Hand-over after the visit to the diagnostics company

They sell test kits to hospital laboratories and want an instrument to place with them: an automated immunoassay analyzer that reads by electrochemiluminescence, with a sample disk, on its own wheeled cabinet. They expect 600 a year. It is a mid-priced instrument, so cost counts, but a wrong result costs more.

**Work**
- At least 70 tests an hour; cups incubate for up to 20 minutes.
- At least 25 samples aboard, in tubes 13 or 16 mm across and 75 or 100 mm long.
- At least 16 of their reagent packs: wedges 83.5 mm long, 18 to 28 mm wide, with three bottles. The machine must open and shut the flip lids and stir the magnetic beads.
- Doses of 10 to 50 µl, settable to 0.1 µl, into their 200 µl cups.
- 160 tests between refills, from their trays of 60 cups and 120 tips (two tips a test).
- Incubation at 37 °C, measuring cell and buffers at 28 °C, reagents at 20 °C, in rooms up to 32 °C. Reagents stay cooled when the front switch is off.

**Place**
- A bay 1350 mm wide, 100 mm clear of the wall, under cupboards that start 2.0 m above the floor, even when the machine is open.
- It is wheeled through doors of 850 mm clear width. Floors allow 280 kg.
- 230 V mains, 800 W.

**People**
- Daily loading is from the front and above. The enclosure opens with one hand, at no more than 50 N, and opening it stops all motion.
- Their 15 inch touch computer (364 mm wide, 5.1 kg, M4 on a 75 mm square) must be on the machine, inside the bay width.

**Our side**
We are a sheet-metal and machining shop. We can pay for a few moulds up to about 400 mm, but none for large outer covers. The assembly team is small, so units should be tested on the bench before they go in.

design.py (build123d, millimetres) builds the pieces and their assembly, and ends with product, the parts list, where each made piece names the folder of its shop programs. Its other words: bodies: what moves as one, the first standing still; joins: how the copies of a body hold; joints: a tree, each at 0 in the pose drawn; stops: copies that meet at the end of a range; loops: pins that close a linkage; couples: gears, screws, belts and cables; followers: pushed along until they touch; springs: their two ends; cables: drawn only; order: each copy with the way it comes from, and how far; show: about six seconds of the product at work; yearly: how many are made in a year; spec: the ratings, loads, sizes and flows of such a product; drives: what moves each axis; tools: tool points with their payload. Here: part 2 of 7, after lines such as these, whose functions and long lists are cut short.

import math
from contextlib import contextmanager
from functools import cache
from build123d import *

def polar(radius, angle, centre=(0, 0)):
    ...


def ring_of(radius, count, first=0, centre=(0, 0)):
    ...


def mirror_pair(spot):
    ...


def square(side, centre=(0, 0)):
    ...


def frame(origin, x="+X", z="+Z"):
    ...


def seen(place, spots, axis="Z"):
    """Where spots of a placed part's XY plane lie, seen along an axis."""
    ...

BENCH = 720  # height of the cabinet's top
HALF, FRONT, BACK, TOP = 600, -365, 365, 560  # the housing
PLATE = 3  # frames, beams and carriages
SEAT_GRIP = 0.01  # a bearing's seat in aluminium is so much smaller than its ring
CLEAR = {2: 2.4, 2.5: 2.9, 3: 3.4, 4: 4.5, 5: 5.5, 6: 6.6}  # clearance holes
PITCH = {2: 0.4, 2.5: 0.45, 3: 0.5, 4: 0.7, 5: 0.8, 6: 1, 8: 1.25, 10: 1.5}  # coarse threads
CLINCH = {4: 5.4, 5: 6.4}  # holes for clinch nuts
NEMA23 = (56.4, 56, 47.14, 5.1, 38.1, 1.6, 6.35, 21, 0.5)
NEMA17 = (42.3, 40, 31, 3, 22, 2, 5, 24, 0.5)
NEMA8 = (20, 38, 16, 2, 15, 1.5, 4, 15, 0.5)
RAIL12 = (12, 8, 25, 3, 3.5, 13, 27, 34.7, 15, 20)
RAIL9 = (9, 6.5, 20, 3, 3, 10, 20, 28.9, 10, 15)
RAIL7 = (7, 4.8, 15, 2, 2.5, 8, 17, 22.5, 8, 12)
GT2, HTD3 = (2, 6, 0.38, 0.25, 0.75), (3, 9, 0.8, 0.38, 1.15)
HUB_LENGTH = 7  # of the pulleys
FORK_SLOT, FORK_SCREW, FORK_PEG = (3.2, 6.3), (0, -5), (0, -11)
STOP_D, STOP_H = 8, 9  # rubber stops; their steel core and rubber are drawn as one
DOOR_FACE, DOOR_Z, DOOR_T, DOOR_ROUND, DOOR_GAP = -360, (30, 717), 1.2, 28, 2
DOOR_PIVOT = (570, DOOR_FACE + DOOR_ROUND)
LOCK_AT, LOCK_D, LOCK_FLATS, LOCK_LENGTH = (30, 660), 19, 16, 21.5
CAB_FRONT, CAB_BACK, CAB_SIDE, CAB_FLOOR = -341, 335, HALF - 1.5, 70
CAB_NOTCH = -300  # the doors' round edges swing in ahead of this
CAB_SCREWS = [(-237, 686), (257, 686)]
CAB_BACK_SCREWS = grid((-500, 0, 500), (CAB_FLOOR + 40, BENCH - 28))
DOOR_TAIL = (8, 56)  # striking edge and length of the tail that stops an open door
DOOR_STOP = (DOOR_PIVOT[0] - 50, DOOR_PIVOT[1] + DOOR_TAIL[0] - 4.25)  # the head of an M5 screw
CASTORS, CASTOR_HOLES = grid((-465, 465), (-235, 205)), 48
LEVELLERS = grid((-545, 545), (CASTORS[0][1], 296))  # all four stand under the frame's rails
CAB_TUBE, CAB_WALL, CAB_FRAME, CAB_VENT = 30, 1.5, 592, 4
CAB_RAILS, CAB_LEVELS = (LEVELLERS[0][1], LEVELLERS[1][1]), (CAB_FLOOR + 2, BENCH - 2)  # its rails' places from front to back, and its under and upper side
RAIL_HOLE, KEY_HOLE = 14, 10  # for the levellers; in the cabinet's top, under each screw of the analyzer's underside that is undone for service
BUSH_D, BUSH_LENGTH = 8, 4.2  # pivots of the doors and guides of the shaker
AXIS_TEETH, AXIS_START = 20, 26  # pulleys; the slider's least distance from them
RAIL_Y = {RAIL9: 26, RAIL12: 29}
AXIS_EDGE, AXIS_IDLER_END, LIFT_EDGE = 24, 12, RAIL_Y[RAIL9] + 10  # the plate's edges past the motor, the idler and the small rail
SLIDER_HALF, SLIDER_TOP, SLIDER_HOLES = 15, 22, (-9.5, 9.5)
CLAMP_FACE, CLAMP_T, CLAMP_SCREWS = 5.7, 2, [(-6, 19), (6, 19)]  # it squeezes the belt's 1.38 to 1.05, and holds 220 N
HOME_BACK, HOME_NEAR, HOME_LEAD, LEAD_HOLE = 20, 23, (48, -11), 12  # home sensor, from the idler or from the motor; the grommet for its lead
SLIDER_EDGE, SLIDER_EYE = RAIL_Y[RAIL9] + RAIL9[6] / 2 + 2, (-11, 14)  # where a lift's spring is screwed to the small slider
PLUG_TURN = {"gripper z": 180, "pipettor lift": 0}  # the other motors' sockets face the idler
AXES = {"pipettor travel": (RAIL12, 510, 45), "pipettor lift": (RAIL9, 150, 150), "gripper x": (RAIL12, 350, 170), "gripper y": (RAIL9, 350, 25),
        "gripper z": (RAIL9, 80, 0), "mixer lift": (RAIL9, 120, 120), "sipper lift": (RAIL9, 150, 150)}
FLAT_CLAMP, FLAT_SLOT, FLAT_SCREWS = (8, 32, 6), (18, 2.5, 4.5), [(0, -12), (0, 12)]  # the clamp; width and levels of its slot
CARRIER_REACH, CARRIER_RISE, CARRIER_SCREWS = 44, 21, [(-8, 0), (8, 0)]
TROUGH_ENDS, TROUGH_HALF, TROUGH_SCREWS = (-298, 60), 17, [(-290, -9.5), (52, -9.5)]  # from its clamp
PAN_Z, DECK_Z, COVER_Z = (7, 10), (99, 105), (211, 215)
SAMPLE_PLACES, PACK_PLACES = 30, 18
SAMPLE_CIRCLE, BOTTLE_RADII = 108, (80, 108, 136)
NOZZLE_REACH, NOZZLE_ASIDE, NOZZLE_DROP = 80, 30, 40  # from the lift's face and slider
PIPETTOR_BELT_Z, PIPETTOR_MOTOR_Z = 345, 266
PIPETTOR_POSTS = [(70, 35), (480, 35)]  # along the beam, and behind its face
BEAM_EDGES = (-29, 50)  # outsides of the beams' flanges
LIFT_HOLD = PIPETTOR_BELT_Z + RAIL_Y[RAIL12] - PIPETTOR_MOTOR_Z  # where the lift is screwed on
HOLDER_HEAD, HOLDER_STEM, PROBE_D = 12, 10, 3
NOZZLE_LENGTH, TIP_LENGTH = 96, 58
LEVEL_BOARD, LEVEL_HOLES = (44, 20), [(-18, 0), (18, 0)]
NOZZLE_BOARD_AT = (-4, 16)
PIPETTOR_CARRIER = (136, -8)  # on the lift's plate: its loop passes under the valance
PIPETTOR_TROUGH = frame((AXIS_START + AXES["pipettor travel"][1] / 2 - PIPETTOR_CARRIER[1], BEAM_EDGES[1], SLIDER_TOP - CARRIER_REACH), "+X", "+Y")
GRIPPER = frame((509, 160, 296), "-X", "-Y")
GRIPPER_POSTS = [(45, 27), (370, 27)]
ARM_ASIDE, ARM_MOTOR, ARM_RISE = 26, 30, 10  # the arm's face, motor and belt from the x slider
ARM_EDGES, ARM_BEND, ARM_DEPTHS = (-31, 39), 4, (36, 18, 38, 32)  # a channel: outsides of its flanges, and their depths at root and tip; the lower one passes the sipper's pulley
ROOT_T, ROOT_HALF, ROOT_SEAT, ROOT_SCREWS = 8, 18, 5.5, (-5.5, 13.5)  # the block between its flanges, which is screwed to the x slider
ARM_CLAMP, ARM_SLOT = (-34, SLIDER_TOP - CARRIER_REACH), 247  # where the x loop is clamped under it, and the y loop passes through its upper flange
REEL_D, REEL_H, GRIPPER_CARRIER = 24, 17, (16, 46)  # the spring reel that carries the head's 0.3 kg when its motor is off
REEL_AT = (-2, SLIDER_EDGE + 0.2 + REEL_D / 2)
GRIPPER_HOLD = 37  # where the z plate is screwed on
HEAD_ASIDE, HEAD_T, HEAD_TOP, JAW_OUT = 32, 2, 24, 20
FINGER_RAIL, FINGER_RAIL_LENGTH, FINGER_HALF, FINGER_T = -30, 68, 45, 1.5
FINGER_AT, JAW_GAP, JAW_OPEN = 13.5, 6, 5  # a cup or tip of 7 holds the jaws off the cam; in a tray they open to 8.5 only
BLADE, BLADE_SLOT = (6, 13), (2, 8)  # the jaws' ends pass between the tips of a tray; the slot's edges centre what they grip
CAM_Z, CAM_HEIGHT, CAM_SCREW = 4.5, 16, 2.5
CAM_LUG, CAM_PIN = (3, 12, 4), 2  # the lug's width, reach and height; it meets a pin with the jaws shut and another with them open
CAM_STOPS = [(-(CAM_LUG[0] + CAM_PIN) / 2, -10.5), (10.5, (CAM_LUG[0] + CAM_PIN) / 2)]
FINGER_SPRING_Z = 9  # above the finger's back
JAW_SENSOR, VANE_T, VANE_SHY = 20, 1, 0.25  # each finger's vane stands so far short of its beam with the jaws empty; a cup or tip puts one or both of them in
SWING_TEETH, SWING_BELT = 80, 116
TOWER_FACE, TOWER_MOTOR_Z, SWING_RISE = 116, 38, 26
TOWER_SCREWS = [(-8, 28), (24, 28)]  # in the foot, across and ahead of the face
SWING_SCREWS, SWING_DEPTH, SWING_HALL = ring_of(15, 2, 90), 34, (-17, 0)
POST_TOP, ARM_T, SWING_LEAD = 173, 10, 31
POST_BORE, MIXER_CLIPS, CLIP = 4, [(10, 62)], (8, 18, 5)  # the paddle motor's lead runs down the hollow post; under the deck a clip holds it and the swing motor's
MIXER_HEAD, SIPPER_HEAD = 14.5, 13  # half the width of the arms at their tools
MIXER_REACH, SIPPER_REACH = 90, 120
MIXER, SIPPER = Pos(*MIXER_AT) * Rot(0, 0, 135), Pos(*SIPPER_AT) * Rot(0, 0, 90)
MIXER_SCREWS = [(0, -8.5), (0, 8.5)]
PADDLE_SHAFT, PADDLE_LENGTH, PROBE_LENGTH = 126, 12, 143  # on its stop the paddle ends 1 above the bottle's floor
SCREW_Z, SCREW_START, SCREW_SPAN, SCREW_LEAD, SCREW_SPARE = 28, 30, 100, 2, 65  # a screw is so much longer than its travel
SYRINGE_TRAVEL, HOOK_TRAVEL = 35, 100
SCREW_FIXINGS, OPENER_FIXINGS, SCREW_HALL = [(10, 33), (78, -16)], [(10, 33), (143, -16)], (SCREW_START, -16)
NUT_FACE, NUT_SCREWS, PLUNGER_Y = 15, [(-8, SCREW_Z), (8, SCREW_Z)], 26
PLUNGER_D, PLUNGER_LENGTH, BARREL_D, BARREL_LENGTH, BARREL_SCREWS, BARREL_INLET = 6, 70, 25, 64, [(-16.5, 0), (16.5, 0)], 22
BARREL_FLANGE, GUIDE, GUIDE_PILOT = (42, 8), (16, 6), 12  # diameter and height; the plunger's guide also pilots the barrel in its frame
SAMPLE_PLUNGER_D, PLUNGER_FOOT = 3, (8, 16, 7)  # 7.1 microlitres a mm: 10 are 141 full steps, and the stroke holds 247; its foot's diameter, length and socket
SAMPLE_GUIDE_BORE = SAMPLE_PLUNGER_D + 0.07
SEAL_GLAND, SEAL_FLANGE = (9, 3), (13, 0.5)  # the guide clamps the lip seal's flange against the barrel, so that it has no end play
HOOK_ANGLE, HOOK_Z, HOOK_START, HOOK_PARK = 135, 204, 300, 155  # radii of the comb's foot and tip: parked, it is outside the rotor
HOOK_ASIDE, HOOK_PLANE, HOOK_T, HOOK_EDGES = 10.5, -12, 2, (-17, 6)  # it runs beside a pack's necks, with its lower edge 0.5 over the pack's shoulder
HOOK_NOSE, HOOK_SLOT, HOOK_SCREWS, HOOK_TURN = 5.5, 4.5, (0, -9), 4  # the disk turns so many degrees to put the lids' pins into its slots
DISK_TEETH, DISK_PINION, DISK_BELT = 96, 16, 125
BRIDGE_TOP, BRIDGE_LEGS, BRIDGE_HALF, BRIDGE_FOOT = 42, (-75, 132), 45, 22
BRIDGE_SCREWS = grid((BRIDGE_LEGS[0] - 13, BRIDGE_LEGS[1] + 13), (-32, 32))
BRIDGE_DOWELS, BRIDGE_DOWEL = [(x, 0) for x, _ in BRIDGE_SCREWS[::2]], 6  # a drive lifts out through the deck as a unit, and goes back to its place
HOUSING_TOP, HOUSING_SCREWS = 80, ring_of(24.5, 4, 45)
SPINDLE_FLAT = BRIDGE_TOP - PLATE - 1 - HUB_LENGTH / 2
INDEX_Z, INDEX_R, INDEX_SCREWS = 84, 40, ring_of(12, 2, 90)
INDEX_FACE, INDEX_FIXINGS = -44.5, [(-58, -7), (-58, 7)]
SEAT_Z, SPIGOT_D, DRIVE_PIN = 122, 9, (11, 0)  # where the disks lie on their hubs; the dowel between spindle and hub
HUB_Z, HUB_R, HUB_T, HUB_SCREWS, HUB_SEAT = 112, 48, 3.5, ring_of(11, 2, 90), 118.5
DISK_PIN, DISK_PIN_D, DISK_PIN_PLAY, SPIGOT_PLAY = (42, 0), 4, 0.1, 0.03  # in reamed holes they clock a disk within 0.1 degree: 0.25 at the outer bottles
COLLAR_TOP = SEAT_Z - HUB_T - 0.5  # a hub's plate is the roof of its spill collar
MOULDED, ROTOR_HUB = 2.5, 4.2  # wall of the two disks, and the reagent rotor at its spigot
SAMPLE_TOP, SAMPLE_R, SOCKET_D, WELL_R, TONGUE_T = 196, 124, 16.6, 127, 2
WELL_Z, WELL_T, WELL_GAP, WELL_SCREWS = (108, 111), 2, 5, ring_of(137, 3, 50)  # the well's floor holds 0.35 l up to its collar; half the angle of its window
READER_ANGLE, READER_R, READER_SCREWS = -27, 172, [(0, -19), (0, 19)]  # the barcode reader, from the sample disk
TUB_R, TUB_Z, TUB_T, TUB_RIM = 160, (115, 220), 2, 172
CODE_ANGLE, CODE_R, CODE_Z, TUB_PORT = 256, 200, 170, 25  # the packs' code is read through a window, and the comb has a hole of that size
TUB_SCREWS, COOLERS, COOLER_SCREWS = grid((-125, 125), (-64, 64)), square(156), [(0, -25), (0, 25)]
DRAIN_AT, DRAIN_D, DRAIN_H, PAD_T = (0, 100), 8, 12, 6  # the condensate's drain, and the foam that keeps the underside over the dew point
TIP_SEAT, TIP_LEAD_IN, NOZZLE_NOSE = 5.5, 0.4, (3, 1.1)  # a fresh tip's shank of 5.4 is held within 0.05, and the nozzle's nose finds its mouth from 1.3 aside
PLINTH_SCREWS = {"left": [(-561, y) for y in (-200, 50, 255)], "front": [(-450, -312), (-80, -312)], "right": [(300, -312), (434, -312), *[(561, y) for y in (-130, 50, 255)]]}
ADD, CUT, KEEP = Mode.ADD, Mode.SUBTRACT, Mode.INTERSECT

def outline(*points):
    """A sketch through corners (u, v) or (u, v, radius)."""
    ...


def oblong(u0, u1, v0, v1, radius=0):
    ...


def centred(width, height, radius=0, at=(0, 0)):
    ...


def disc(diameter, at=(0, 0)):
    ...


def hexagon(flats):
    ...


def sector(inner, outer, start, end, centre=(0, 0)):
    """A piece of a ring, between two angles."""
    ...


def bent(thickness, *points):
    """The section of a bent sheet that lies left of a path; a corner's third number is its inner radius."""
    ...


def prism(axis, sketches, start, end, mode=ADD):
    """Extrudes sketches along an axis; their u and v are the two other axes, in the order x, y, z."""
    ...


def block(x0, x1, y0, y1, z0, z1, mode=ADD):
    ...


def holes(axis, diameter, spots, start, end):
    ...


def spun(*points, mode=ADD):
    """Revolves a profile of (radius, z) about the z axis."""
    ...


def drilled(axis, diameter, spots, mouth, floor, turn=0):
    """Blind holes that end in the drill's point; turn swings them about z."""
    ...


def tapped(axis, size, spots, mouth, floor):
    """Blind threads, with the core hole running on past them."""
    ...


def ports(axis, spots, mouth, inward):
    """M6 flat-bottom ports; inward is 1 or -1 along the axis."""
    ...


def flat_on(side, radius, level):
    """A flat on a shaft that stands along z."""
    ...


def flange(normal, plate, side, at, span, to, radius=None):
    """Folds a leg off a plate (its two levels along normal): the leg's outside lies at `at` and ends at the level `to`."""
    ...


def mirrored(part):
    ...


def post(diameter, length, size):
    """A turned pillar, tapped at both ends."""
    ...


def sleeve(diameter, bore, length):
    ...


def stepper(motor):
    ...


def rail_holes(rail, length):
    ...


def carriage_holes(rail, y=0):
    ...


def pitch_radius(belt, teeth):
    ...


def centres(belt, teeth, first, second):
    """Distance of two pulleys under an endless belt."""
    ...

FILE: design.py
def make_cabinet_back():
    plate = (CAB_BACK - DOOR_T, CAB_BACK)
    with BuildPart() as back:
        prism("Y", oblong(2 * DOOR_T - CAB_SIDE, CAB_SIDE - 2 * DOOR_T, CAB_FLOOR, BENCH), *plate)
        for side, x in (("+X", CAB_SIDE), ("-X", -CAB_SIDE)):
            flange("Y", plate, side, x, (CAB_FLOOR + 64, BENCH - 50), CAB_BACK - 25)
        holes("Y", 60, [(-400, 560), (400, 560)], *plate)  # hoses and leads
        holes("Y", CLEAR[4], CAB_BACK_SCREWS, *plate)
    return back.part


def cabinet_tray(plate, sides, front, pivot):
    """Top or floor: folded on all four edges, with an ear for each door's pivot."""
    x, y = DOOR_PIVOT
    edge, rear = CAB_SIDE - 4, CAB_BACK - DOOR_T
    half = [(x - 26, CAB_FRONT + 4), (x - 20, y - 12), (x + 12, y - 12, 10), (x + 12, y + 12, 10), (x - 2.5, y + 12), (x - 2.5, CAB_NOTCH), (edge, CAB_NOTCH), (edge, rear - 4)]
    prism("Z", outline(*half, *[(-p[0], *p[1:]) for p in half[::-1]]), *plate)
    for side, at in (("+X", CAB_SIDE), ("-X", -CAB_SIDE)):
        flange("Z", plate, side, at, (CAB_NOTCH + 2, rear - 6), sides)
    flange("Z", plate, "+Y", rear, (2 - edge, edge - 2), sides)
    flange("Z", plate, "-Y", CAB_FRONT, (30 - x, x - 30), front)
    holes("Z", pivot, mirror_pair(DOOR_PIVOT), *plate)
    holes("Y", CLINCH[4], CAB_BACK_SCREWS, rear - 2, rear)


def make_cabinet_top():
    with BuildPart() as top:
        cabinet_tray((BENCH - 2, BENCH), BENCH - 46, BENCH - 38, 4)
        holes("X", CLINCH[5], CAB_SCREWS, -HALF, HALF)
        holes("Z", KEY_HOLE, [*supply_screws(), *tower_screws(MIXER), *tower_screws(SIPPER), *sum(PLINTH_SCREWS.values(), [])], BENCH - 2, BENCH)
    return top.part


def square_tube(axis, length):
    prism(axis, centred(CAB_TUBE, CAB_TUBE, 2 * CAB_WALL), -length / 2, length / 2)
    prism(axis, centred(CAB_TUBE - 2 * CAB_WALL, CAB_TUBE - 2 * CAB_WALL, CAB_WALL), -length / 2, length / 2, CUT)


def make_cabinet_rail():
    with BuildPart() as rail:
        square_tube("X", 2 * CAB_FRAME)
        holes("Z", RAIL_HOLE, mirror_pair((LEVELLERS[-1][0], 0)), -CAB_TUBE, CAB_TUBE)  # the levellers pass through
    return rail.part


def make_cabinet_beam():
    with BuildPart() as tube:  # welded under the upper front rail, which carries the analyzer's middle feet
        square_tube("X", 2 * (CAB_FRAME - CAB_TUBE))
        holes("Y", CAB_VENT, [(0, 0)], 0, CAB_TUBE)
    return tube.part


def make_cabinet_post():
    with BuildPart() as upright:
        square_tube("Z", CAB_LEVELS[1] - CAB_LEVELS[0] - 2 * CAB_TUBE)
        holes("X", CAB_VENT, [(0, 0)], 0, CAB_TUBE)
    return upright.part


def make_cabinet_sill():
    with BuildPart() as sill:
        square_tube("Y", CAB_RAILS[1] - CAB_RAILS[0] - CAB_TUBE)
        holes("X", CAB_VENT, [(0, 0)], 0, CAB_TUBE)
    return sill.part


def make_cabinet_floor():
    plate = (CAB_FLOOR, CAB_FLOOR + 2)
    with BuildPart() as floor:
        cabinet_tray(plate, CAB_FLOOR + 60, CAB_FLOOR - 28, CLINCH[4])
        holes("Z", CLINCH[5], [spot for castor in CASTORS for spot in square(CASTOR_HOLES, castor)], *plate)
        holes("Z", 13, LEVELLERS, *plate)
        holes("Z", CLINCH[5], mirror_pair(DOOR_STOP), *plate)
    return floor.part


def make_right_door():
    edge = DOOR_PIVOT[0] + DOOR_ROUND
    with BuildPart() as door:
        prism("Z", bent(DOOR_T, (DOOR_GAP, CAB_FRONT), (DOOR_GAP, DOOR_FACE), (edge, DOOR_FACE, DOOR_ROUND - DOOR_T), (edge, DOOR_PIVOT[1] + 2)), *DOOR_Z)
        prism("Y", disc(LOCK_D + 0.3, LOCK_AT) & centred(LOCK_FLATS + 0.3, 30, at=LOCK_AT), DOOR_FACE, DOOR_FACE + DOOR_T, CUT)
    return door.part


def make_left_door():
    return mirrored(make_right_door())


def make_door_end():
    inner, start = DOOR_ROUND - DOOR_T, DOOR_GAP + 3 - DOOR_PIVOT[0]
    with BuildPart() as end:
        edge, length = DOOR_TAIL
        tail = [(edge + 12, length, 4), (edge, length, 2), (edge, length - 16, 6)]
        prism("Z", outline((start, -inner, 2), (inner, -inner, inner), (inner, 0), *tail, (-14, 10, 8), (-24, -12, 5), (start, -12, 2)), 0, PLATE)
        holes("Z", BUSH_D + 0.3, [(0, 0)], 0, PLATE)
    return end.part


def make_shoulder_bush():
    with BuildPart() as bush:
        spun((CLEAR[4] / 2, 0), (BUSH_D / 2 - 0.4, 0), (BUSH_D / 2, 0.4), (BUSH_D / 2, BUSH_LENGTH), (7, BUSH_LENGTH), (7, BUSH_LENGTH + 1.8), (CLEAR[4] / 2, BUSH_LENGTH + 1.8))
    return bush.part


def make_thrust_washer():
    return sleeve(16, BUSH_D + 0.3, 1)


def make_lock_cam():
    with BuildPart() as cam:
        prism("Z", oblong(-8, 8, -8, 35, 7), 0, 2)
        prism("Z", centred(7.2, 7.2, 0.5), 0, 2, CUT)
    return cam.part


def make_lock_barrel():
    with BuildPart() as barrel:
        prism("Z", disc(LOCK_D) & centred(LOCK_FLATS, 30), 1 - LOCK_LENGTH, 0)
        spun((0, 0), (11.5, 0), (11.5, 1), (9, 2.5), (0, 2.5))
        holes("Z", 13, [(0, 0)], -LOCK_LENGTH, 3)
    return barrel.part


def make_lock_plug():
    with BuildPart() as plug:
        prism("Z", disc(12.9), -LOCK_LENGTH, 2.6)
        prism("Z", centred(7, 7, 1), -LOCK_LENGTH - 1.8, -LOCK_LENGTH)
        block(-1, 1, -3.8, 3.8, -8, 3, CUT)
        holes("Z", 5, [(0, 0)], -LOCK_LENGTH - 2, 7 - LOCK_LENGTH)
    return plug.part


def make_castor_fork():
    with BuildPart() as fork:
        prism("Z", centred(60, 60, 5), CAB_FLOOR - 3, CAB_FLOOR)
        prism("Z", disc(44), CAB_FLOOR - 12, CAB_FLOOR - 3)
        for x in (-18.5, 15.5):
            prism("X", outline((-13, CAB_FLOOR - 12), (18, 17, 5), (32, 19, 5), (13, CAB_FLOOR - 12)), x, x + 3)
        prism("X", disc(8, (23, 25)), -19, 19)
        holes("Z", 6.2, square(CASTOR_HOLES), CAB_FLOOR - 3, CAB_FLOOR)
    return fork.part


def make_castor_wheel():
    with BuildPart() as wheel:
        prism("X", disc(50, (23, 25)), -13, 13)
        fillet(wheel.edges().filter_by(GeomType.CIRCLE), 4)
        prism("X", disc(14, (23, 25)), -15.4, 15.4)
        holes("X", 8.05, [(23, 25)], -16, 16)
    return wheel.part


def make_levelling_foot():
    with BuildPart() as foot:
        spun((0, 0), (20, 0), (20, 6), (9, 16), (5, 16), (5, 100), (0, 100))
        prism("Z", hexagon(14), 16, 24)
    return foot.part


def make_rivet_nut():
    with BuildPart() as insert:
        spun((5, 0), (8.5, 0), (8.5, 1.5), (5, 1.5))
        add(Pos(0, 0, -14) * sleeve(13, 10, 14))
    return insert.part


def make_side_plug():
    with BuildPart() as plug:
        prism("Z", centred(36, 16, 2), 0, 1.5)
        prism("Z", centred(32, 12, 1), -6, 0)
    return plug.part


# ---------------------------------------------------------------- belt axes
def span_of(axis):
    return AXES[axis][1] + 2 * AXIS_START


def home_of(axis):
    """The home sensor's place; every lift homes upward."""
    return HOME_NEAR if axis == "gripper z" else span_of(axis) - HOME_BACK


def rail_length(rail, travel):
    return travel + int(rail[7])


def rail_screws(rail, travel, start, park):
    """Every third hole of a rail and its last, but none under the parked carriage."""
    free = [x + start + travel / 2 for x in rail_holes(rail, rail_length(rail, travel)) if abs(x + travel / 2 - park) > rail[7] / 2 + 3]
    return sorted({*free[:-1:3], free[-1]})


def stop_places(rail, travel, start):
    return start - (rail[7] + STOP_D) / 2, start + travel + (rail[7] + STOP_D) / 2


def motor_slots(x, level):
    """A 42 mm motor's pilot and screws, slotted to tighten the belt."""
    prism("Z", [centred(NEMA17[4] + 2.2, NEMA17[4] + 0.2, NEMA17[4] / 2 + 0.1, (x, 0))] + [centred(CLEAR[3] + 2, CLEAR[3], CLEAR[3] / 2, spot) for spot in square(NEMA17[2], (x, 0))], *level, CUT)


def axis_holes(axis):
    rail, travel, park = AXES[axis]
    home = home_of(axis)
    motor_slots(0, (-PLATE, 0))
    along_rail = [*rail_screws(rail, travel, AXIS_START, park), *stop_places(rail, travel, AXIS_START)]
    holes("Z", 3, [(x, RAIL_Y[rail]) for x in along_rail] + [(span_of(axis), 0), (home, FORK_SCREW[1])], -PLATE, 0)
    holes("Z", 3.1, [(home, FORK_PEG[1])], -PLATE, 0)
    if axis not in PLUG_TURN:
        holes("Z", LEAD_HOLE, [HOME_LEAD], -PLATE, 0)


def lift_plate(axis, hold, carrier, head):
    """head: the corners at the motor's end, on the rail's side."""
    end = span_of(axis) + AXIS_IDLER_END
    prism("Z", outline((-AXIS_EDGE, -AXIS_EDGE, 4), (end, -AXIS_EDGE, 10), (end, LIFT_EDGE, 10), *head), -PLATE, 0)
    axis_holes(axis)
    holes("Z", CLEAR[4], [(hold, y) for y in SLIDER_HOLES], -PLATE, 0)
    holes("Z", 3, [(carrier[0], carrier[1] + y) for y, _ in CARRIER_SCREWS], -PLATE, 0)


def make_cable_carrier():
    """Stands on the back of a lift's plate: x along the cables, y up."""
    with BuildPart() as carrier:
        prism("X", bent(2, (-5, 0), (CARRIER_RISE, 0), (CARRIER_RISE, CARRIER_REACH + FLAT_CLAMP[1] / 2 + 1)), -13, 13)
        holes("Z", CLEAR[3], CARRIER_SCREWS, 0, 2)
        holes("Y", 3, [(0, CARRIER_REACH + y) for _, y in FLAT_SCREWS], CARRIER_RISE - 2, CARRIER_RISE)
    return carrier.part


def make_cable_trough():
    (start, end), plate = TROUGH_ENDS, (0, 2)
    with BuildPart() as trough:
        block(start, end, 4 - TROUGH_HALF, TROUGH_HALF - 4, *plate)
        prism("Z", [oblong(*span, -TROUGH_HALF, TROUGH_HALF, 2) for span in ((start, start + 16), (-8, end))], *plate)
        for side, y in (("-Y", -TROUGH_HALF), ("+Y", TROUGH_HALF)):
            flange("Z", plate, side, y, (start + 19, -11), 11)
        holes("Z", CLEAR[4], TROUGH_SCREWS, *plate)
        holes("Z", 3, FLAT_SCREWS, *plate)
    return trough.part


def beam(axis, foot, posts):
    """A channel; the flange on the side `foot` is the wide one, and lies on two posts."""
    start, end, plate = -AXIS_EDGE - 2, span_of(axis) + AXIS_IDLER_END, (-PLATE, 0)
    with BuildPart() as channel:
        block(start, end, BEAM_EDGES[0] + 2 * PLATE, BEAM_EDGES[1] - 2 * PLATE, *plate)
        for side, at in zip(("-Y", "+Y"), BEAM_EDGES):
            flange("Z", plate, side, at, (start, posts[1][0] + 16 if side == foot else span_of(axis)), -posts[0][1] - 12 if side == foot else -19)
        axis_holes(axis)
        edge = BEAM_EDGES[foot == "+Y"]
        holes("Y", CLEAR[5], [(x, -back) for x, back in posts], edge - 4, edge + 4)
    return channel.part


def slider(rail):
    y, top, belt_back = RAIL_Y[rail], rail[5], pitch_radius(GT2, AXIS_TEETH) + GT2[2]
    with BuildPart() as part:
        prism("Z", oblong(-SLIDER_HALF, SLIDER_HALF, CLAMP_FACE, y + rail[6] / 2 + 2), RAIL9[5], SLIDER_TOP)
        block(-SLIDER_HALF, SLIDER_HALF, 0, belt_back, 0, 16, CUT)  # the belt lies under this step
        if top > RAIL9[5]:
            block(-SLIDER_HALF, SLIDER_HALF, y - rail[6] / 2 - 0.5, 60, 0, top, CUT)
        holes("Z", CLEAR[3], carriage_holes(rail, y), top, SLIDER_TOP)
        holes("Z", 6, carriage_holes(rail, y), top + 5, SLIDER_TOP)
        holes("Z", 4, [(x, y) for x in SLIDER_HOLES], top, SLIDER_TOP)
        tapped("Y", 3, CLAMP_SCREWS, CLAMP_FACE, CLAMP_FACE + 5.5)
        if rail == RAIL9:
            tapped("Y", 3, [SLIDER_EYE], SLIDER_EDGE, SLIDER_EDGE - 6)
    return part.part


def make_slider_9():
    return slider(RAIL9)


def make_slider_12():
    return slider(RAIL12)


def make_belt_clamp():
    with BuildPart() as clamp:  # its lower edge is the home sensor's vane
        prism("Y", oblong(-10, 10, 4, SLIDER_TOP, 1.5), CLAMP_FACE - CLAMP_T, CLAMP_FACE)
        holes("Y", CLEAR[3], CLAMP_SCREWS, 0, CLAMP_FACE)
    return clamp.part


def make_idler_pin():
    with BuildPart() as pin:
        spun((1.6, 0), (5, 0), (5, 5), (3.5, HUB_LENGTH + 0.9), (2.48, HUB_LENGTH + 0.9), (2.48, 16.9), (2.2, 17.2), (1.6, 17.2))
    return pin.part


# ---------------------------------------------------------------- pipettor
def make_pipettor_beam():
    with BuildPart() as channel:
        add(beam("pipettor travel", "-Y", PIPETTOR_POSTS))
        holes("Y", 4, seen(PIPETTOR_TROUGH, TROUGH_SCREWS, "Y"), BEAM_EDGES[1] - PLATE, BEAM_EDGES[1])
    return channel.part


def make_pipettor_post():
    return post(20, PIPETTOR_BELT_Z + BEAM_EDGES[0] - DECK_Z[1], 5)


def make_pipettor_lift_plate():
    with BuildPart() as plate:
        lift_plate("pipettor lift", LIFT_HOLD, PIPETTOR_CARRIER, [(-AXIS_EDGE, LIFT_EDGE, 14)])
    return plate.part


def make_nozzle_arm():
    """Stands on the lift's slider: x to the right, y up, z forward."""
    reach, shelf = NOZZLE_REACH - SLIDER_TOP, (-NOZZLE_DROP - PLATE, -NOZZLE_DROP)
    with BuildPart() as arm:
        prism("Z", outline((-30, shelf[1] + ARM_BEND), (NOZZLE_ASIDE + 10, shelf[1] + ARM_BEND), (NOZZLE_ASIDE + 10, -22, 4), (10, 17, 5), (-10, 17, 5), (-30, -22, 4)), 0, PLATE)
        flange("Z", (0, PLATE), "-Y", shelf[0], (-30, NOZZLE_ASIDE + 10), reach + 10, ARM_BEND)
        prism("Y", outline((-31, 30), (NOZZLE_ASIDE - 10, reach + 10), (-31, reach + 11)), *shelf, CUT)
        holes("Z", CLEAR[4], [(0, y) for y in SLIDER_HOLES], 0, PLATE)
        holes("Y", 8.3, [(NOZZLE_ASIDE, reach)], *shelf)
        holes("Y", 3, [(NOZZLE_BOARD_AT[0] + x, NOZZLE_BOARD_AT[1] + 2) for x, _ in LEVEL_HOLES], *shelf)
    return arm.part


def make_probe_holder():
    with BuildPart() as holder:  # insulates the probe for level sensing; M8 stem, M6 port
        spun((0, -HOLDER_STEM), (3.2, -HOLDER_STEM), (4, 0.8 - HOLDER_STEM), (4, -2), (3.1, -2), (3.1, 0), (7, 0), (7, HOLDER_HEAD - 0.5), (6.5, HOLDER_HEAD), (0, HOLDER_HEAD))
        ports("Z", [(0, 0)], HOLDER_HEAD, -1)
        holes("Z", PROBE_D - 0.07, [(0, 0)], -HOLDER_STEM, HOLDER_HEAD)
    return holder.part


def probe_shank(top):
    """The end that is pressed into a holder: the plastic settles into its two grooves, which seal and hold."""
    grip = PROBE_D / 2
    grooves = [(r, top - down - z) for down in (2.5, 5.5) for r, z in ((grip, 0), (grip - 0.15, 0), (grip - 0.15, 0.7), (grip, 0.7))]
    return [(grip - 0.2, top), (grip, top - 0.4), *grooves]


def make_nozzle():
    end = HOLDER_STEM - NOZZLE_LENGTH
    with BuildPart() as nozzle:
        spun((0.75, HOLDER_STEM), *probe_shank(HOLDER_STEM), (PROBE_D / 2, 0), (2.5, 0), (2.5, end + 10), (2, end), (NOZZLE_NOSE[1], end - NOZZLE_NOSE[0]), (0.75, end - NOZZLE_NOSE[0]))
    return nozzle.part


def make_pipette_tip():
    with BuildPart() as tip:
        spun((2.4, 0), (3.5, 0), (3.5, -8), (2.7, -8), (0.6, -TIP_LENGTH), (0.25, -TIP_LENGTH), (2, -8))
    return tip.part


# ---------------------------------------------------------------- gripper
def make_gripper_beam():
    return beam("gripper x", "+Y", GRIPPER_POSTS)


def make_gripper_post():
    return post(20, GRIPPER.position.Z - BEAM_EDGES[1] - DECK_Z[1], 5)


def arm_flanges():
    """The outlines of the arm's lower and upper flange, along it and behind its face."""
    root, end, (low_root, low_tip, top_root, top_tip) = -ARM_MOTOR, span_of("gripper y") + AXIS_IDLER_END, ARM_DEPTHS
    ears = [[(root, -10), (x, -10, 2), (x, -depth, 3)] for x, depth in ((ARM_CLAMP[0] - FLAT_CLAMP[1] / 2, low_root), (root - 4, top_root))]
    return (outline((root, 0), *ears[0], (8, -low_root, 8), (40, -low_tip, 20), (end, -low_tip, 3), (end, 0)),
            outline((root, 0), *ears[1], (ARM_SLOT + 12, -top_root, 20), (end, -top_tip, 3), (end, 0)))


def root_screws():
    return [(ROOT_T / 2 - ARM_MOTOR, x - ARM_ASIDE) for x in ROOT_SCREWS]


def make_gripper_arm():
    """With its slider it gives 0.05 mm for each newton across its tip, and rings at 24 Hz."""
    end, plate, (low, top) = span_of("gripper y") + AXIS_IDLER_END, (-PLATE, 0), ARM_EDGES
    with BuildPart() as arm:
        block(-ARM_MOTOR, end, low + PLATE + ARM_BEND, top - PLATE - ARM_BEND, *plate)
        for side, at, inward, shape in zip(("-Y", "+Y"), ARM_EDGES, (PLATE, -PLATE), arm_flanges()):
            flange("Z", plate, side, at, (-ARM_MOTOR, end), -10, ARM_BEND)
            prism("Y", (shape & oblong(-60, end, -50, -9)).face(), at, at + inward)
        axis_holes("gripper y")
        holes("Y", CLEAR[4], root_screws(), low, top)
        holes("Y", 3, [(ARM_CLAMP[0] + x, ARM_CLAMP[1]) for _, x in FLAT_SCREWS], low, low + PLATE)
        holes("Y", 3, [(ARM_SLOT - 26, ARM_CLAMP[1] + z) for _, z in FLAT_SCREWS], top - PLATE, top)
        prism("Y", centred(14, FLAT_SLOT[0], 3, (ARM_SLOT - 7, ARM_CLAMP[1])), top - PLATE, top, CUT)
    return arm.part


def root_ends():
    return -ARM_RISE - ARM_EDGES[1] + PLATE, -ARM_RISE - ARM_EDGES[0] - PLATE

def make_gripper_arm_root():
    """Lies on the x slider, with y downward."""
    with BuildPart() as root:
        prism("Z", oblong(-ROOT_HALF, ROOT_HALF, *root_ends(), 1), 0, ROOT_T)
        holes("Z", CLEAR[4], [(x, 0) for x in SLIDER_HOLES], 0, ROOT_T)
        holes("Z", 8, [(x, 0) for x in SLIDER_HOLES], ROOT_SEAT, ROOT_T)
        for mouth, inward in zip(root_ends(), (8, -8)):
            tapped("Y", 4, [(x, ROOT_T / 2) for x in ROOT_SCREWS], mouth, mouth + inward)
    return root.part


def make_gripper_lift_plate():
    ear, edge = GRIPPER_CARRIER[0] + 7, GRIPPER_CARRIER[1] + 14
    with BuildPart() as plate:
        lift_plate("gripper z", GRIPPER_HOLD, GRIPPER_CARRIER, [(ear + 12, LIFT_EDGE, 6), (ear, edge, 4), (REEL_AT[0] - 6, edge, 4), (-AXIS_EDGE, AXIS_EDGE, 8)])
        holes("Z", 3, [REEL_AT], -PLATE, 0)
    return plate.part


def jaw_sensors():
    out = HEAD_T + RAIL7[5] + FINGER_T + (VANE_T + sum(FORK_SLOT)) / 2
    return [frame((x, HEAD_TOP - HEAD_T, out), "-X", "-Y") for x in (JAW_SENSOR, -JAW_SENSOR)]


def make_gripper_head():
    """Stands on the z slider: x toward the front, y up, z out."""
    with BuildPart() as head:
        low, high = FINGER_RAIL - 8, HEAD_TOP - 2 * HEAD_T
        prism("Z", outline((-36, low, 3), (HEAD_ASIDE + 8, low, 3), (HEAD_ASIDE + 8, high, 3), (-JAW_SENSOR - 7, high), (-36, FINGER_RAIL + 10, 3)), 0, HEAD_T)
        flange("Z", (0, HEAD_T), "+Y", HEAD_TOP, (-JAW_SENSOR - 5, JAW_SENSOR + 5), JAW_OUT + 13)
        for size, spot in ((3, FORK_SCREW), (3.1, FORK_PEG)):
            holes("Y", size, [hole for place in jaw_sensors() for hole in seen(place, [spot], "Y")], high, HEAD_TOP)
        holes("Y", CAM_PIN - 0.02, [(x, JAW_OUT + y) for x, y in CAM_STOPS], high, HEAD_TOP)
        holes("Z", CLEAR[4], [(HEAD_ASIDE, y) for y in SLIDER_HOLES], 0, HEAD_T)
        holes("Z", 2, [(x, FINGER_RAIL) for x in rail_holes(RAIL7, FINGER_RAIL_LENGTH)[::4]], 0, HEAD_T)
        holes("Y", NEMA8[4] + 0.2, [(0, JAW_OUT)], high, HEAD_TOP)
        holes("Y", CLEAR[2], square(NEMA8[2], (0, JAW_OUT)), high, HEAD_TOP)
    return head.part


def make_finger():
    """The same at both ends, so that one shape serves on both sides: the cam bears on the upper blade, the lower one grips."""
    jaw, out, heel = JAW_GAP / 2 - FINGER_AT, JAW_OUT - HEAD_T - RAIL7[5], FINGER_HALF - BLADE[1]
    with BuildPart() as finger:
        root = jaw + 2 * FINGER_T
        half = [(root, heel), (root + 6, heel), (8, 12, 3)]
        prism("Z", outline(*half, *[(p[0], -p[1], *p[2:]) for p in half[::-1]]), 0, FINGER_T)
        flange("Z", (0, FINGER_T), "-X", jaw, (-heel, heel), out + 7)
        prism("X", centred(2 * FINGER_HALF, BLADE[0], 0, (0, out)), jaw, jaw + FINGER_T)
        holes("Z", CLEAR[2], carriage_holes(RAIL7), 0, FINGER_T)
        holes("Z", 2.2, [(0, 0)], 0, FINGER_T)
        holes("X", 5, [(0, FINGER_SPRING_Z)], jaw, jaw + FINGER_T)
        prism("X", [centred(2 * BLADE_SLOT[1], BLADE_SLOT[0], 0, (y, out)) for y in (-FINGER_HALF, FINGER_HALF)], jaw, jaw + FINGER_T, CUT)
    return finger.part


def make_finger_vane():
    edge, top, screws = JAW_SENSOR - FINGER_AT - VANE_SHY, HEAD_TOP - HEAD_T - 4 - FINGER_RAIL, carriage_holes(RAIL7)[1::2]
    with BuildPart() as vane:
        prism("Z", outline((-edge, 3.5, 1), (edge, 3.5, 1), (edge, top), (1.5, top), (1.5, 14, 3), (-edge, 8.5, 1)), 0, VANE_T)
        holes("Z", 2.2, screws, 0, VANE_T)
    return vane.part


def make_spring_post():
    with BuildPart() as pin:
        groove = [(r, FINGER_SPRING_Z + z) for r, z in ((1.5, -0.45), (1.1, -0.45), (1.1, 0.45), (1.5, 0.45))]  # takes the spring's hook
        spun((0, 0), (0.9, 0), (1.12, 0.3), (1.12, FINGER_T), (1.5, FINGER_T), *groove, (1.5, FINGER_SPRING_Z + 2.7), (1.2, FINGER_SPRING_Z + 3), (0, FINGER_SPRING_Z + 3))
    return pin.part


def make_finger_spring():
    return sleeve(4, 3.2, 2 * FINGER_AT - 3)  # 13.6 long when free: it grips with 3 N, and asks 20 mN m of the cam


def cam_outlines():
    """The lobe that spreads the fingers, and its foot with the lug."""
    width, length, (lug, reach, _) = JAW_GAP / 2, (JAW_GAP + JAW_OPEN) / 2, CAM_LUG
    half = [(lug / 2, -reach, 0.5), (lug / 2, -8, 4), (width, -4, 2), (width, length, width)]
    return centred(2 * width, 2 * length, width), outline(*half, *[(-p[0], *p[1:]) for p in half[::-1]])


def make_finger_cam():
    with BuildPart() as cam:
        for shape, height in zip(cam_outlines(), (CAM_HEIGHT, CAM_LUG[2])):
            prism("Z", shape, 0, height)
        holes("Z", NEMA8[6] + 0.02, [(0, 0)], 0, CAM_HEIGHT)
        holes("Y", 3, [(0, CAM_SCREW)], 0, JAW_GAP + JAW_OPEN)
    return cam.part


# ---------------------------------------------------------------- mixer and sipper
def tower(axis):
    end, edge, foot = span_of(axis) + AXIS_IDLER_END, LIFT_EDGE, PAN_Z[1] - TOWER_MOTOR_Z
    with BuildPart() as plate:
        prism("Z", outline((foot + 2 * PLATE, -AXIS_EDGE), (end, -AXIS_EDGE, 10), (end, edge, 10), (foot + 2 * PLATE, edge)), -PLATE, 0)
        flange("Z", (-PLATE, 0), "-X", foot, (-AXIS_EDGE, edge), 40)
        axis_holes(axis)
        holes("X", 4, TOWER_SCREWS, foot, foot + PLATE)
    return plate.part


def make_mixer_tower():
    return tower("mixer lift")


def make_sipper_tower():
    return tower("sipper lift")


def swing_motor_x():
    return centres(GT2, SWING_BELT, SWING_TEETH, AXIS_TEETH)


def make_swing_bracket():
    plate, back = (-PLATE, 0), TOWER_FACE - SLIDER_TOP
    with BuildPart() as bracket:
        prism("Z", outline((-23, -23, 20), (back - PLATE - ARM_BEND, -23), (back - PLATE - ARM_BEND, 23), (-23, 23, 20)), *plate)
        flange("Z", plate, "+X", back, (-15, 15), -SWING_RISE - 17, ARM_BEND)
        motor_slots(swing_motor_x(), plate)
        holes("Z", 20.2, [(0, 0)], *plate)
        holes("Z", LEAD_HOLE, [(SWING_LEAD, 0)], *plate)
        holes("Z", 3, [*SWING_SCREWS, (SWING_HALL[0], 8)], *plate)
        holes("X", CLEAR[4], [(0, z - SWING_RISE) for z in SLIDER_HOLES], back - PLATE, back)
    return bracket.part


def make_swing_housing():
    with BuildPart() as housing:  # seats for two bearings 688
        seat = (16 - SEAT_GRIP) / 2
        spun((8.3, 0), (9.6, 0), (10, -0.4), (10, -PLATE), (19, -PLATE), (19, -PLATE - 3), (11, -PLATE - 3), (11, -SWING_DEPTH), (8.3, -SWING_DEPTH), (seat, 0.3 - SWING_DEPTH),
             (seat, 5 - SWING_DEPTH), (7, 5 - SWING_DEPTH), (7, -5), (seat, -5), (seat, -0.3))
        holes("Z", CLEAR[3], SWING_SCREWS, -PLATE - 3, -PLATE)
    return housing.part


def make_swing_post():
    groove = -SWING_DEPTH - 0.7
    with BuildPart() as shaft:
        spun((0, groove - 2.5), (3.5, groove - 2.5), (4, groove - 2), (4, groove), (3, groove), (3, -SWING_DEPTH), (4, -SWING_DEPTH), (4, 17), (5, 17), (5, POST_TOP - 0.5), (4.5, POST_TOP), (0, POST_TOP))
        holes("Z", POST_BORE, [(0, 0)], groove - 2.5, POST_TOP)
        flat_on("+X", 4, 1 + HUB_LENGTH / 2)
        flat_on("+X", 5, POST_TOP - ARM_T / 2)
    return shaft.part


def swing_arm(reach, head):
    """Clamped on the post by a set screw; thinned to 3 mm from below where the tool sits."""
    prism("Z", outline((-12, -12, 11), (reach + head, -head, head - 1), (reach + head, head, head - 1), (-12, 12, 11)), 0, ARM_T)
    holes("Z", 10.02, [(0, 0)], 0, ARM_T)
    holes("Z", 2 * head - 5, [(reach, 0)], 0, ARM_T - PLATE)
    holes("X", 4, [(0, ARM_T / 2)], -13, 0)


def make_mixer_arm():
    with BuildPart() as arm:
        swing_arm(MIXER_REACH, MIXER_HEAD)
        holes("Z", 6.2, [(MIXER_REACH, 0)], 0, ARM_T)
        holes("Z", CLEAR[2], [(MIXER_REACH + x, y) for x, y in MIXER_SCREWS], 0, ARM_T)
    return arm.part


def make_sipper_arm():
    with BuildPart() as arm:
        swing_arm(SIPPER_REACH, SIPPER_HEAD)
        holes("Z", 8.3, [(SIPPER_REACH, 0)], 0, ARM_T)
        holes("Z", 3, [(SIPPER_REACH / 2 + x, y) for x, y in LEVEL_HOLES], 0, ARM_T)
    return arm.part


def make_sipper_probe():
    with BuildPart() as probe:  # pointed, to reach the bottom of a cup
        spun((0.5, PROBE_LENGTH), *probe_shank(PROBE_LENGTH), (PROBE_D / 2, 5), (0.8, 0), (0.5, 0))
    return probe.part


def make_mixer_motor():
    with BuildPart() as can:
        prism("Z", disc(24.4), 0, 14.8)
        prism("Z", disc(6), -1.2, 0)
        holes("Z", 2.05, [(0, 0)], -2, 5)
        holes("Z", 2, MIXER_SCREWS, 0, 2.5)
    return can.part


def make_mixer_motor_shaft():
    with BuildPart() as shaft:
        prism("Z", disc(2), -9, 4.8)
    return shaft.part


def make_paddle_coupling():
    return sleeve(5, 2.05, 12)


def make_paddle_shaft():
    with BuildPart() as shaft:  # knurled under the paddle
        prism("Z", disc(2), 0, PADDLE_SHAFT)
    return shaft.part


def make_paddle():
    with BuildPart() as paddle:
        prism("Z", outline((-4.5, -0.8), (-2, -2.2, 1), (2, -2.2, 1), (4.5, -0.8), (4.5, 0.8), (2, 2.2, 1), (-2, 2.2, 1), (-4.5, 0.8)), 0, PADDLE_LENGTH)
        holes("Z", 1.95, [(0, 0)], 0, PADDLE_LENGTH)
    return paddle.part


# ---------------------------------------------------------------- syringes and cap opener
def along_screw_rail(travel):
    return [(x, 0) for x in (*rail_screws(RAIL9, travel, SCREW_START, 0), *stop_places(RAIL9, travel, SCREW_START))]


def screw_frame(length, edge, travel, fixings):
    plate = (-PLATE, 0)
    block(PLATE, length, -AXIS_EDGE, PLUNGER_Y + edge, *plate)
    flange("Z", plate, "-X", -PLATE, (-AXIS_EDGE, AXIS_EDGE), SCREW_Z + 22)
    holes("X", NEMA17[4] + 0.3, [(0, SCREW_Z)], -PLATE, 0)
    holes("X", CLEAR[3], square(NEMA17[2], (0, SCREW_Z)), -PLATE, 0)
    holes("Z", 3, along_screw_rail(travel) + [(SCREW_HALL[0] + 8, SCREW_HALL[1])], *plate)
    holes("Z", CLEAR[4], fixings, *plate)


def make_syringe_frame():
    seat, half = (SCREW_SPAN, SCREW_SPAN + PLATE), BARREL_FLANGE[0] / 2
    with BuildPart() as part:
        screw_frame(SCREW_SPAN - PLATE, half + 1, SYRINGE_TRAVEL, SCREW_FIXINGS)
        flange("Z", (-PLATE, 0), "+X", seat[1], (PLUNGER_Y - half - 1, PLUNGER_Y + half + 1), SCREW_Z + half)
        holes("X", GUIDE_PILOT, [(PLUNGER_Y, SCREW_Z)], *seat)
        holes("X", 3, [(PLUNGER_Y + y, SCREW_Z + z) for y, z in BARREL_SCREWS], *seat)
    return part.part


def make_cap_opener_frame():
    with BuildPart() as part:
        screw_frame(HOOK_TRAVEL + SCREW_SPARE - 8, 15, HOOK_TRAVEL, OPENER_FIXINGS)
    return part.part


def make_cap_opener_post():
    return post(16, HOOK_Z - SCREW_Z - PLATE - DECK_Z[1], 4)


def make_nut_bracket():
    plate = (RAIL9[5], RAIL9[5] + 2)
    with BuildPart() as bracket:
        prism("Z", outline((-10, -20, 3), (NUT_FACE - 4, -20), (NUT_FACE - 4, PLUNGER_Y + 8), (4, PLUNGER_Y + 8), (-10, 12, 3)), *plate)
        flange("Z", plate, "+X", NUT_FACE, (-13, PLUNGER_Y + 8), SCREW_Z + 12)
        holes("Z", CLEAR[3], carriage_holes(RAIL9), *plate)
        holes("X", 10.4, [(0, SCREW_Z)], NUT_FACE - 2, NUT_FACE)
        holes("X", CLEAR[3], [*NUT_SCREWS, (PLUNGER_Y, SCREW_Z + HOOK_SCREWS[1])], NUT_FACE - 2, NUT_FACE)
        holes("X", 4.2, [(PLUNGER_Y, SCREW_Z)], NUT_FACE - 2, NUT_FACE)  # the plunger finds its place in its guide, and its screw is tightened last
    return bracket.part


def make_screw_motor():
    return stepper((*NEMA17[:6], 8))


def lead_screw(travel):
    with BuildPart() as screw:
        prism("Z", disc(8), -6.8, travel + SCREW_SPARE)
        chamfer(screw.edges().group_by(Axis.Z)[-1], 0.8)
    return screw.part


def make_lead_nut():
    with BuildPart() as part:
        spun((4, -3.5), (11, -3.5), (11, 0), (5.1, 0), (5.1, 18), (4, 18))  # its two halves, and the spring that spreads them, are drawn as one
        holes("Z", 3, [(y, 0) for y, _ in NUT_SCREWS], -3.5, 0)
    return part.part


def make_plunger():
    with BuildPart() as plunger:
        radius = PLUNGER_D / 2
        spun((0, 0), (radius - 0.3, 0), (radius, 0.3), (radius, PLUNGER_LENGTH - 1.5), (radius - 0.6, PLUNGER_LENGTH), (0, PLUNGER_LENGTH))
        tapped("Z", 3, [(0, 0)], 0, 6)
    return plunger.part


def sample_plunger(stock):
    """stock: what is left on its radius for grinding."""
    radius, length = SAMPLE_PLUNGER_D / 2, PLUNGER_LENGTH - PLUNGER_FOOT[1] + PLUNGER_FOOT[2]
    with BuildPart() as plunger:
        spun((0, 0), (radius - 0.3, 0), (radius + stock, 0.3 + stock), (radius + stock, length - 1.5 - 2.5 * stock), (radius - 0.6, length), (0, length))
    return plunger.part


def make_sample_plunger():
    return sample_plunger(0)


def make_plunger_foot():
    diameter, length, socket = PLUNGER_FOOT
    with BuildPart() as foot:
        prism("Z", disc(diameter), 0, length)
        chamfer(foot.edges().filter_by(GeomType.CIRCLE), 0.5)
        holes("Z", 3 - PITCH[3], [(0, 0)], 0, length)
        holes("Z", 3, [(0, 0)], 0, 7)
        holes("Z", SAMPLE_PLUNGER_D - 0.02, [(0, 0)], length - socket, length)
    return foot.part


def make_syringe_barrel():
    (rim, thick), radius = BARREL_FLANGE, BARREL_D / 2
    with BuildPart() as barrel:
        spun((0, 0), (rim / 2, 0), (rim / 2, thick), (radius, thick), (radius, BARREL_LENGTH - 0.5), (radius - 0.5, BARREL_LENGTH), (0, BARREL_LENGTH))
        drilled("Z", PLUNGER_D + 0.5, [(0, 0)], 0, 50)
        holes("Z", GUIDE[0], [(0, 0)], 0, GUIDE[1])
        holes("Z", SEAL_GLAND[0], [(0, 0)], 0, GUIDE[1] + SEAL_GLAND[1])
        ports("Z", [(0, 0)], BARREL_LENGTH, -1)
        holes("Z", 1.5, [(0, 0)], 40, BARREL_LENGTH)
        holes("Z", CLEAR[3], BARREL_SCREWS, 0, thick)
        ports("Y", [(0, BARREL_INLET)], radius, -1)
        holes("Y", 2, [(0, BARREL_INLET)], 0, BARREL_D)
    return barrel.part


def plunger_guide(diameter):
    bore, pilot, body, top = diameter / 2, GUIDE_PILOT / 2 - 0.025, GUIDE[0] / 2 - 0.025, GUIDE[1] - SEAL_FLANGE[1]
    with BuildPart() as guide:
        spun((bore + 0.3, -PLATE), (pilot - 0.3, -PLATE), (pilot, 0.3 - PLATE), (pilot, 0), (body, 0), (body, top - 0.4), (body - 0.4, top), (bore, top), (bore, 0.3 - PLATE))
    return guide.part


def make_plunger_guide():
    return plunger_guide(PLUNGER_D + 0.05)


def make_sample_plunger_guide():
    return plunger_guide(SAMPLE_GUIDE_BORE)


def lip_seal(diameter):
    """Its flange is 0.6 thick when free and is drawn as clamped; the spring in its groove is left out"""
    (rim, thick), (gland, depth), bore = SEAL_FLANGE, SEAL_GLAND, diameter / 2
    with BuildPart() as seal:
        spun((bore, -thick), (rim / 2, -thick), (rim / 2, 0), (gland / 2, 0), (gland / 2, depth - 0.2), (gland / 2 - 0.4, depth - 0.2), (gland / 2 - 0.4, 1), (bore + 0.4, 1), (bore + 0.4, depth - 0.2), (bore - 0.03, depth - 0.2), (bore, 1))
    return seal.part


def make_cap_hook():
    """A comb with a slot for the pin of each lid: a push of 17 stands the three lids up, and a pull shuts them. Its lower edge holds the pack down."""
    (low, top), tip, plate = HOOK_EDGES, HOOK_START - HOOK_PARK, (HOOK_PLANE - HOOK_T / 2, HOOK_PLANE + HOOK_T / 2)
    with BuildPart() as comb:
        prism("Y", outline((2 * HOOK_T, low), (tip - 4, low, 2), (tip, low + 4, 2), (tip, top, 1), (2 * HOOK_T, top)), *plate)
        flange("Y", plate, "-X", 0, (low, top), 6)
        prism("Y", [centred(HOOK_SLOT, 16, 1.5, (tip - HOOK_NOSE - r + BOTTLE_RADII[0], top)) for r in BOTTLE_RADII], *plate, CUT)
        holes("X", 3, [(0, z) for z in HOOK_SCREWS], 0, HOOK_T)
    return comb.part


# ---------------------------------------------------------------- disk drives
def disk_motor_x():
    return centres(HTD3, DISK_BELT, DISK_TEETH, DISK_PINION)


def make_drive_bridge():
    (left, right), foot = BRIDGE_LEGS, PAN_Z[1] + PLATE
    with BuildPart() as bridge:
        prism("Y", bent(PLATE, (right + BRIDGE_FOOT, foot), (right, foot), (right, BRIDGE_TOP), (left, BRIDGE_TOP), (left, foot), (left - BRIDGE_FOOT, foot)), -BRIDGE_HALF, BRIDGE_HALF)
        top, seat = (BRIDGE_TOP - PLATE, BRIDGE_TOP), (disk_motor_x(), 0)
        holes("Z", 32.3, [(0, 0)], *top)
        holes("Z", NEMA23[4] + 1, [seat], *top)
        holes("Z", 4, HOUSING_SCREWS + square(NEMA23[2], seat), *top)
        holes("Z", 3, INDEX_FIXINGS, *top)
        holes("Z", CLEAR[4], BRIDGE_SCREWS, PAN_Z[1], foot)
        holes("Z", BRIDGE_DOWEL + 0.1, BRIDGE_DOWELS, PAN_Z[1], foot)
    return bridge.part


def make_bearing_housing():
    low, top, seat = BRIDGE_TOP - PLATE, HOUSING_TOP, (28 - SEAT_GRIP) / 2
    with BuildPart() as housing:  # seats for two bearings 6001
        spun((14.4, low), (15.6, low), (16, low + 0.4), (16, BRIDGE_TOP), (30, BRIDGE_TOP), (30, BRIDGE_TOP + 5), (19, BRIDGE_TOP + 5), (19, top - 0.5), (18.5, top), (14.4, top),
             (seat, top - 0.4), (seat, top - 8), (12, top - 8), (12, low + 8), (seat, low + 8), (seat, low + 0.4))
        holes("Z", CLEAR[4], HOUSING_SCREWS, BRIDGE_TOP, BRIDGE_TOP + 5)
    return housing.part


def make_disk_spindle():
    spigot, shoulder = (SPIGOT_D - SPIGOT_PLAY) / 2, INDEX_Z + 1
    with BuildPart() as spindle:
        spun((0, 19), (5.4, 19), (6, 19.6), (6, HOUSING_TOP), (8, HOUSING_TOP), (8, shoulder), (16, shoulder), (16, HUB_Z), (spigot, HUB_Z), (spigot, SEAT_Z + 3.6), (spigot - 0.4, SEAT_Z + 4), (0, SEAT_Z + 4))
        tapped("Z", 6, [(0, 0)], SEAT_Z + 4, SEAT_Z - 10)
        tapped("Z", 3, INDEX_SCREWS, shoulder, shoulder + 7)
        tapped("Z", 3, HUB_SCREWS, HUB_Z, HUB_Z - 7)
        drilled("Z", 3, [DRIVE_PIN], HUB_Z, HUB_Z - 8)
        flat_on("-Y", 6, SPINDLE_FLAT)
    return spindle.part


def make_disk_hub():
    bore, under = SPIGOT_D / 2, SEAT_Z - HUB_T
    with BuildPart() as hub:
        spun((bore + 0.4, HUB_Z), (15.6, HUB_Z), (16, HUB_Z + 0.4), (16, under), (HUB_R, under), (HUB_R, SEAT_Z - 0.5), (HUB_R - 0.5, SEAT_Z), (bore, SEAT_Z), (bore, HUB_Z + 0.4))
        holes("Z", CLEAR[3], HUB_SCREWS, HUB_Z, SEAT_Z)
        holes("Z", 6, HUB_SCREWS, HUB_SEAT, SEAT_Z)
        holes("Z", 3.02, [DRIVE_PIN], HUB_Z, SEAT_Z)
        holes("Z", DISK_PIN_D - 0.02, [DISK_PIN], under, SEAT_Z)
    return hub.part


def make_index_disc():
    with BuildPart() as index:
        prism("Z", disc(2 * INDEX_R), 0, 1)
        holes("Z", 16.2, [(0, 0)], 0, 1)
        holes("Z", CLEAR[3], INDEX_SCREWS, 0, 1)
        slots = [Rot(0, 0, 4 * k) * centred(6, 3 if k == 0 else 1.2, 0, (INDEX_R - 1, 0)) for k in range(90) if k % 5 == 0]
        prism("Z", slots, 0, 1, CUT)
    return index.part


def index_sensor():
    return frame((INDEX_FACE, 0, INDEX_Z + 0.5 - sum(FORK_SLOT) / 2), "+Y", "+X")


def make_sensor_bracket():
    with BuildPart() as bracket:
        prism("Y", bent(2, (INDEX_FACE - 22, BRIDGE_TOP), (INDEX_FACE, BRIDGE_TOP), (INDEX_FACE, INDEX_Z + 5)), -12, 12)
        holes("Z", CLEAR[3], INDEX_FIXINGS, BRIDGE_TOP, BRIDGE_TOP + 2)
        for size, spot in ((3, FORK_SCREW), (3.1, FORK_PEG)):
            holes("X", size, seen(index_sensor(), [spot], "X"), INDEX_FACE - 2, INDEX_FACE)
    return bracket.part


def make_thumb_screw():
    with BuildPart() as screw:
        spun((0, -12), (2.4, -12), (3, -11.4), (3, 0), (7, 0), (7, 10), (12, 10), (12, 15, 1), (0, 15))
    return screw.part


# ---------------------------------------------------------------- sample disk
def disk_seat_holes(low, high, play=0):
    holes("Z", SPIGOT_D + play, [(0, 0)], low, high)
    holes("Z", DISK_PIN_D + DISK_PIN_PLAY + play, [DISK_PIN], low, high)


def make_sample_base():
    with BuildPart() as base:
        prism("Z", disc(2 * SAMPLE_R - 6), 0, 2)
        disk_seat_holes(0, 2)
        holes("Z", 5, ring_of(SAMPLE_CIRCLE, SAMPLE_PLACES), 0, 2)
    return base.part


def sample_profile():
    return [(SAMPLE_R, SAMPLE_TOP - 12), (SAMPLE_R - 0.6, SAMPLE_TOP, 0.8), (88, SAMPLE_TOP, 1.5), (70, SEAT_Z + 2 + MOULDED, 3), (0, SEAT_Z + 2 + MOULDED)]


def make_sample_disk():
    with BuildPart() as carrier:
        revolve(Plane.XZ * bent(MOULDED, *sample_profile()), Axis.Z)
        socket = disc(SOCKET_D, (SAMPLE_CIRCLE, 0)) + oblong(SAMPLE_CIRCLE, SAMPLE_R - 4.2, -3, 3)  # the slot shows the tube's barcode
        prism("Z", [Rot(0, 0, 360 * k / SAMPLE_PLACES) * socket.face() for k in range(SAMPLE_PLACES)], SAMPLE_TOP - MOULDED, SAMPLE_TOP, CUT)
        disk_seat_holes(SEAT_Z, SEAT_Z + 6, 0.1)
    return carrier.part


def make_tube_spring():
    """Thirty rubber tongues that fold down, and hold tubes of 13 to 16 against the sockets' outer sides."""
    tip, root = SAMPLE_CIRCLE + SOCKET_D / 2 - 12.4, 94
    with BuildPart() as ring:
        tongue = ((root, -1.8), (tip, -1.3), (tip, 1.3), (root, 1.8))
        prism("Z", outline(*[polar(r, 360 * k / SAMPLE_PLACES + a) for k in range(SAMPLE_PLACES) for r, a in tongue]), -TONGUE_T, 0)
        holes("Z", 2 * root - 7, [(0, 0)], -TONGUE_T, 0)
    return ring.part


def make_sample_well():
    with BuildPart() as wall:  # its gap, toward the barcode reader, takes a window
        prism("Z", sector(WELL_R, WELL_R + WELL_T, WELL_GAP, 360 - WELL_GAP), 0, COVER_Z[0] - WELL_Z[1])
    return wall.part


def well_gap():
    return polar(WELL_R, WELL_GAP)


def make_well_window():
    with BuildPart() as pane:
        prism("X", oblong(-well_gap()[1], well_gap()[1], 0, COVER_Z[0] - WELL_Z[1]), 0, WELL_T)
    return pane.part


def make_well_floor():
    with BuildPart() as floor:
        prism("Z", disc(2 * (WELL_R + WELL_T + 2)), *WELL_Z)
        prism("Z", [disc(18, spot) for spot in WELL_SCREWS], *WELL_Z)
        holes("Z", CLEAR[4], WELL_SCREWS, *WELL_Z)
        holes("Z", 36, [(0, 0)], *WELL_Z)
    return floor.part


def spill_collar(height):
    with BuildPart() as collar:
        spun((16.6, -4), (17.9, -4), (17.9, 0), (20, 0), (20, height), (16.6, height))
    return collar.part


def make_well_collar():
    return spill_collar(COLLAR_TOP - WELL_Z[1])


def make_sample_tube():
    with BuildPart() as tube:
        spun((0, 0), (6.5, 0, 3), (6.5, 100), (5.6, 100), (5.6, 1, 2.5), (0, 1))
    return tube.part


def make_barcode_reader():
    with BuildPart() as reader:
        prism("Z", centred(40, 26, 3), 0, 75)
        prism("Z", centred(14, 50, 3), 0, 3)
        block(-21, -19, -9, 9, 40, 70, CUT)
        holes("Z", CLEAR[4], READER_SCREWS, 0, 3)
    return reader.part


# ---------------------------------------------------------------- reagent unit
def cooler_screws():
    return [(x + u, y + v) for x, y in COOLERS for u, v in COOLER_SCREWS]


def tub_ports():
    """The comb's hole and the reader's window, with z pointing out of the tub."""
    return [Rot(0, 0, angle) * frame((TUB_R, aside, z), "+Y", "+X") for angle, aside, z in ((HOOK_ANGLE, HOOK_ASIDE, HOOK_Z + sum(HOOK_EDGES) / 2), (CODE_ANGLE, 0, CODE_Z))]


def jacket_place():
    return Pos(0, 0, TUB_Z[0] - 1) * Rot(0, 0, HOOK_ANGLE + math.degrees(HOOK_ASIDE / (TUB_R + 6)))


def make_reagent_tub():
    floor = (TUB_Z[0] - TUB_T, TUB_Z[0])
    with BuildPart() as tub:
        revolve(Plane.XZ * bent(TUB_T, (TUB_RIM, TUB_Z[1]), (TUB_R, TUB_Z[1]), (TUB_R, TUB_Z[0], 8), (18, TUB_Z[0])), Axis.Z)
        holes("Z", CLEAR[4], TUB_SCREWS, *floor)
        holes("Z", CLEAR[3], cooler_screws(), *floor)
        holes("Z", DRAIN_D, [DRAIN_AT], *floor)
        extrude([port * disc(TUB_PORT) for port in tub_ports()], amount=6, both=True, mode=CUT)
    return tub.part


def make_spill_collar():
    return spill_collar(COLLAR_TOP - TUB_Z[0])
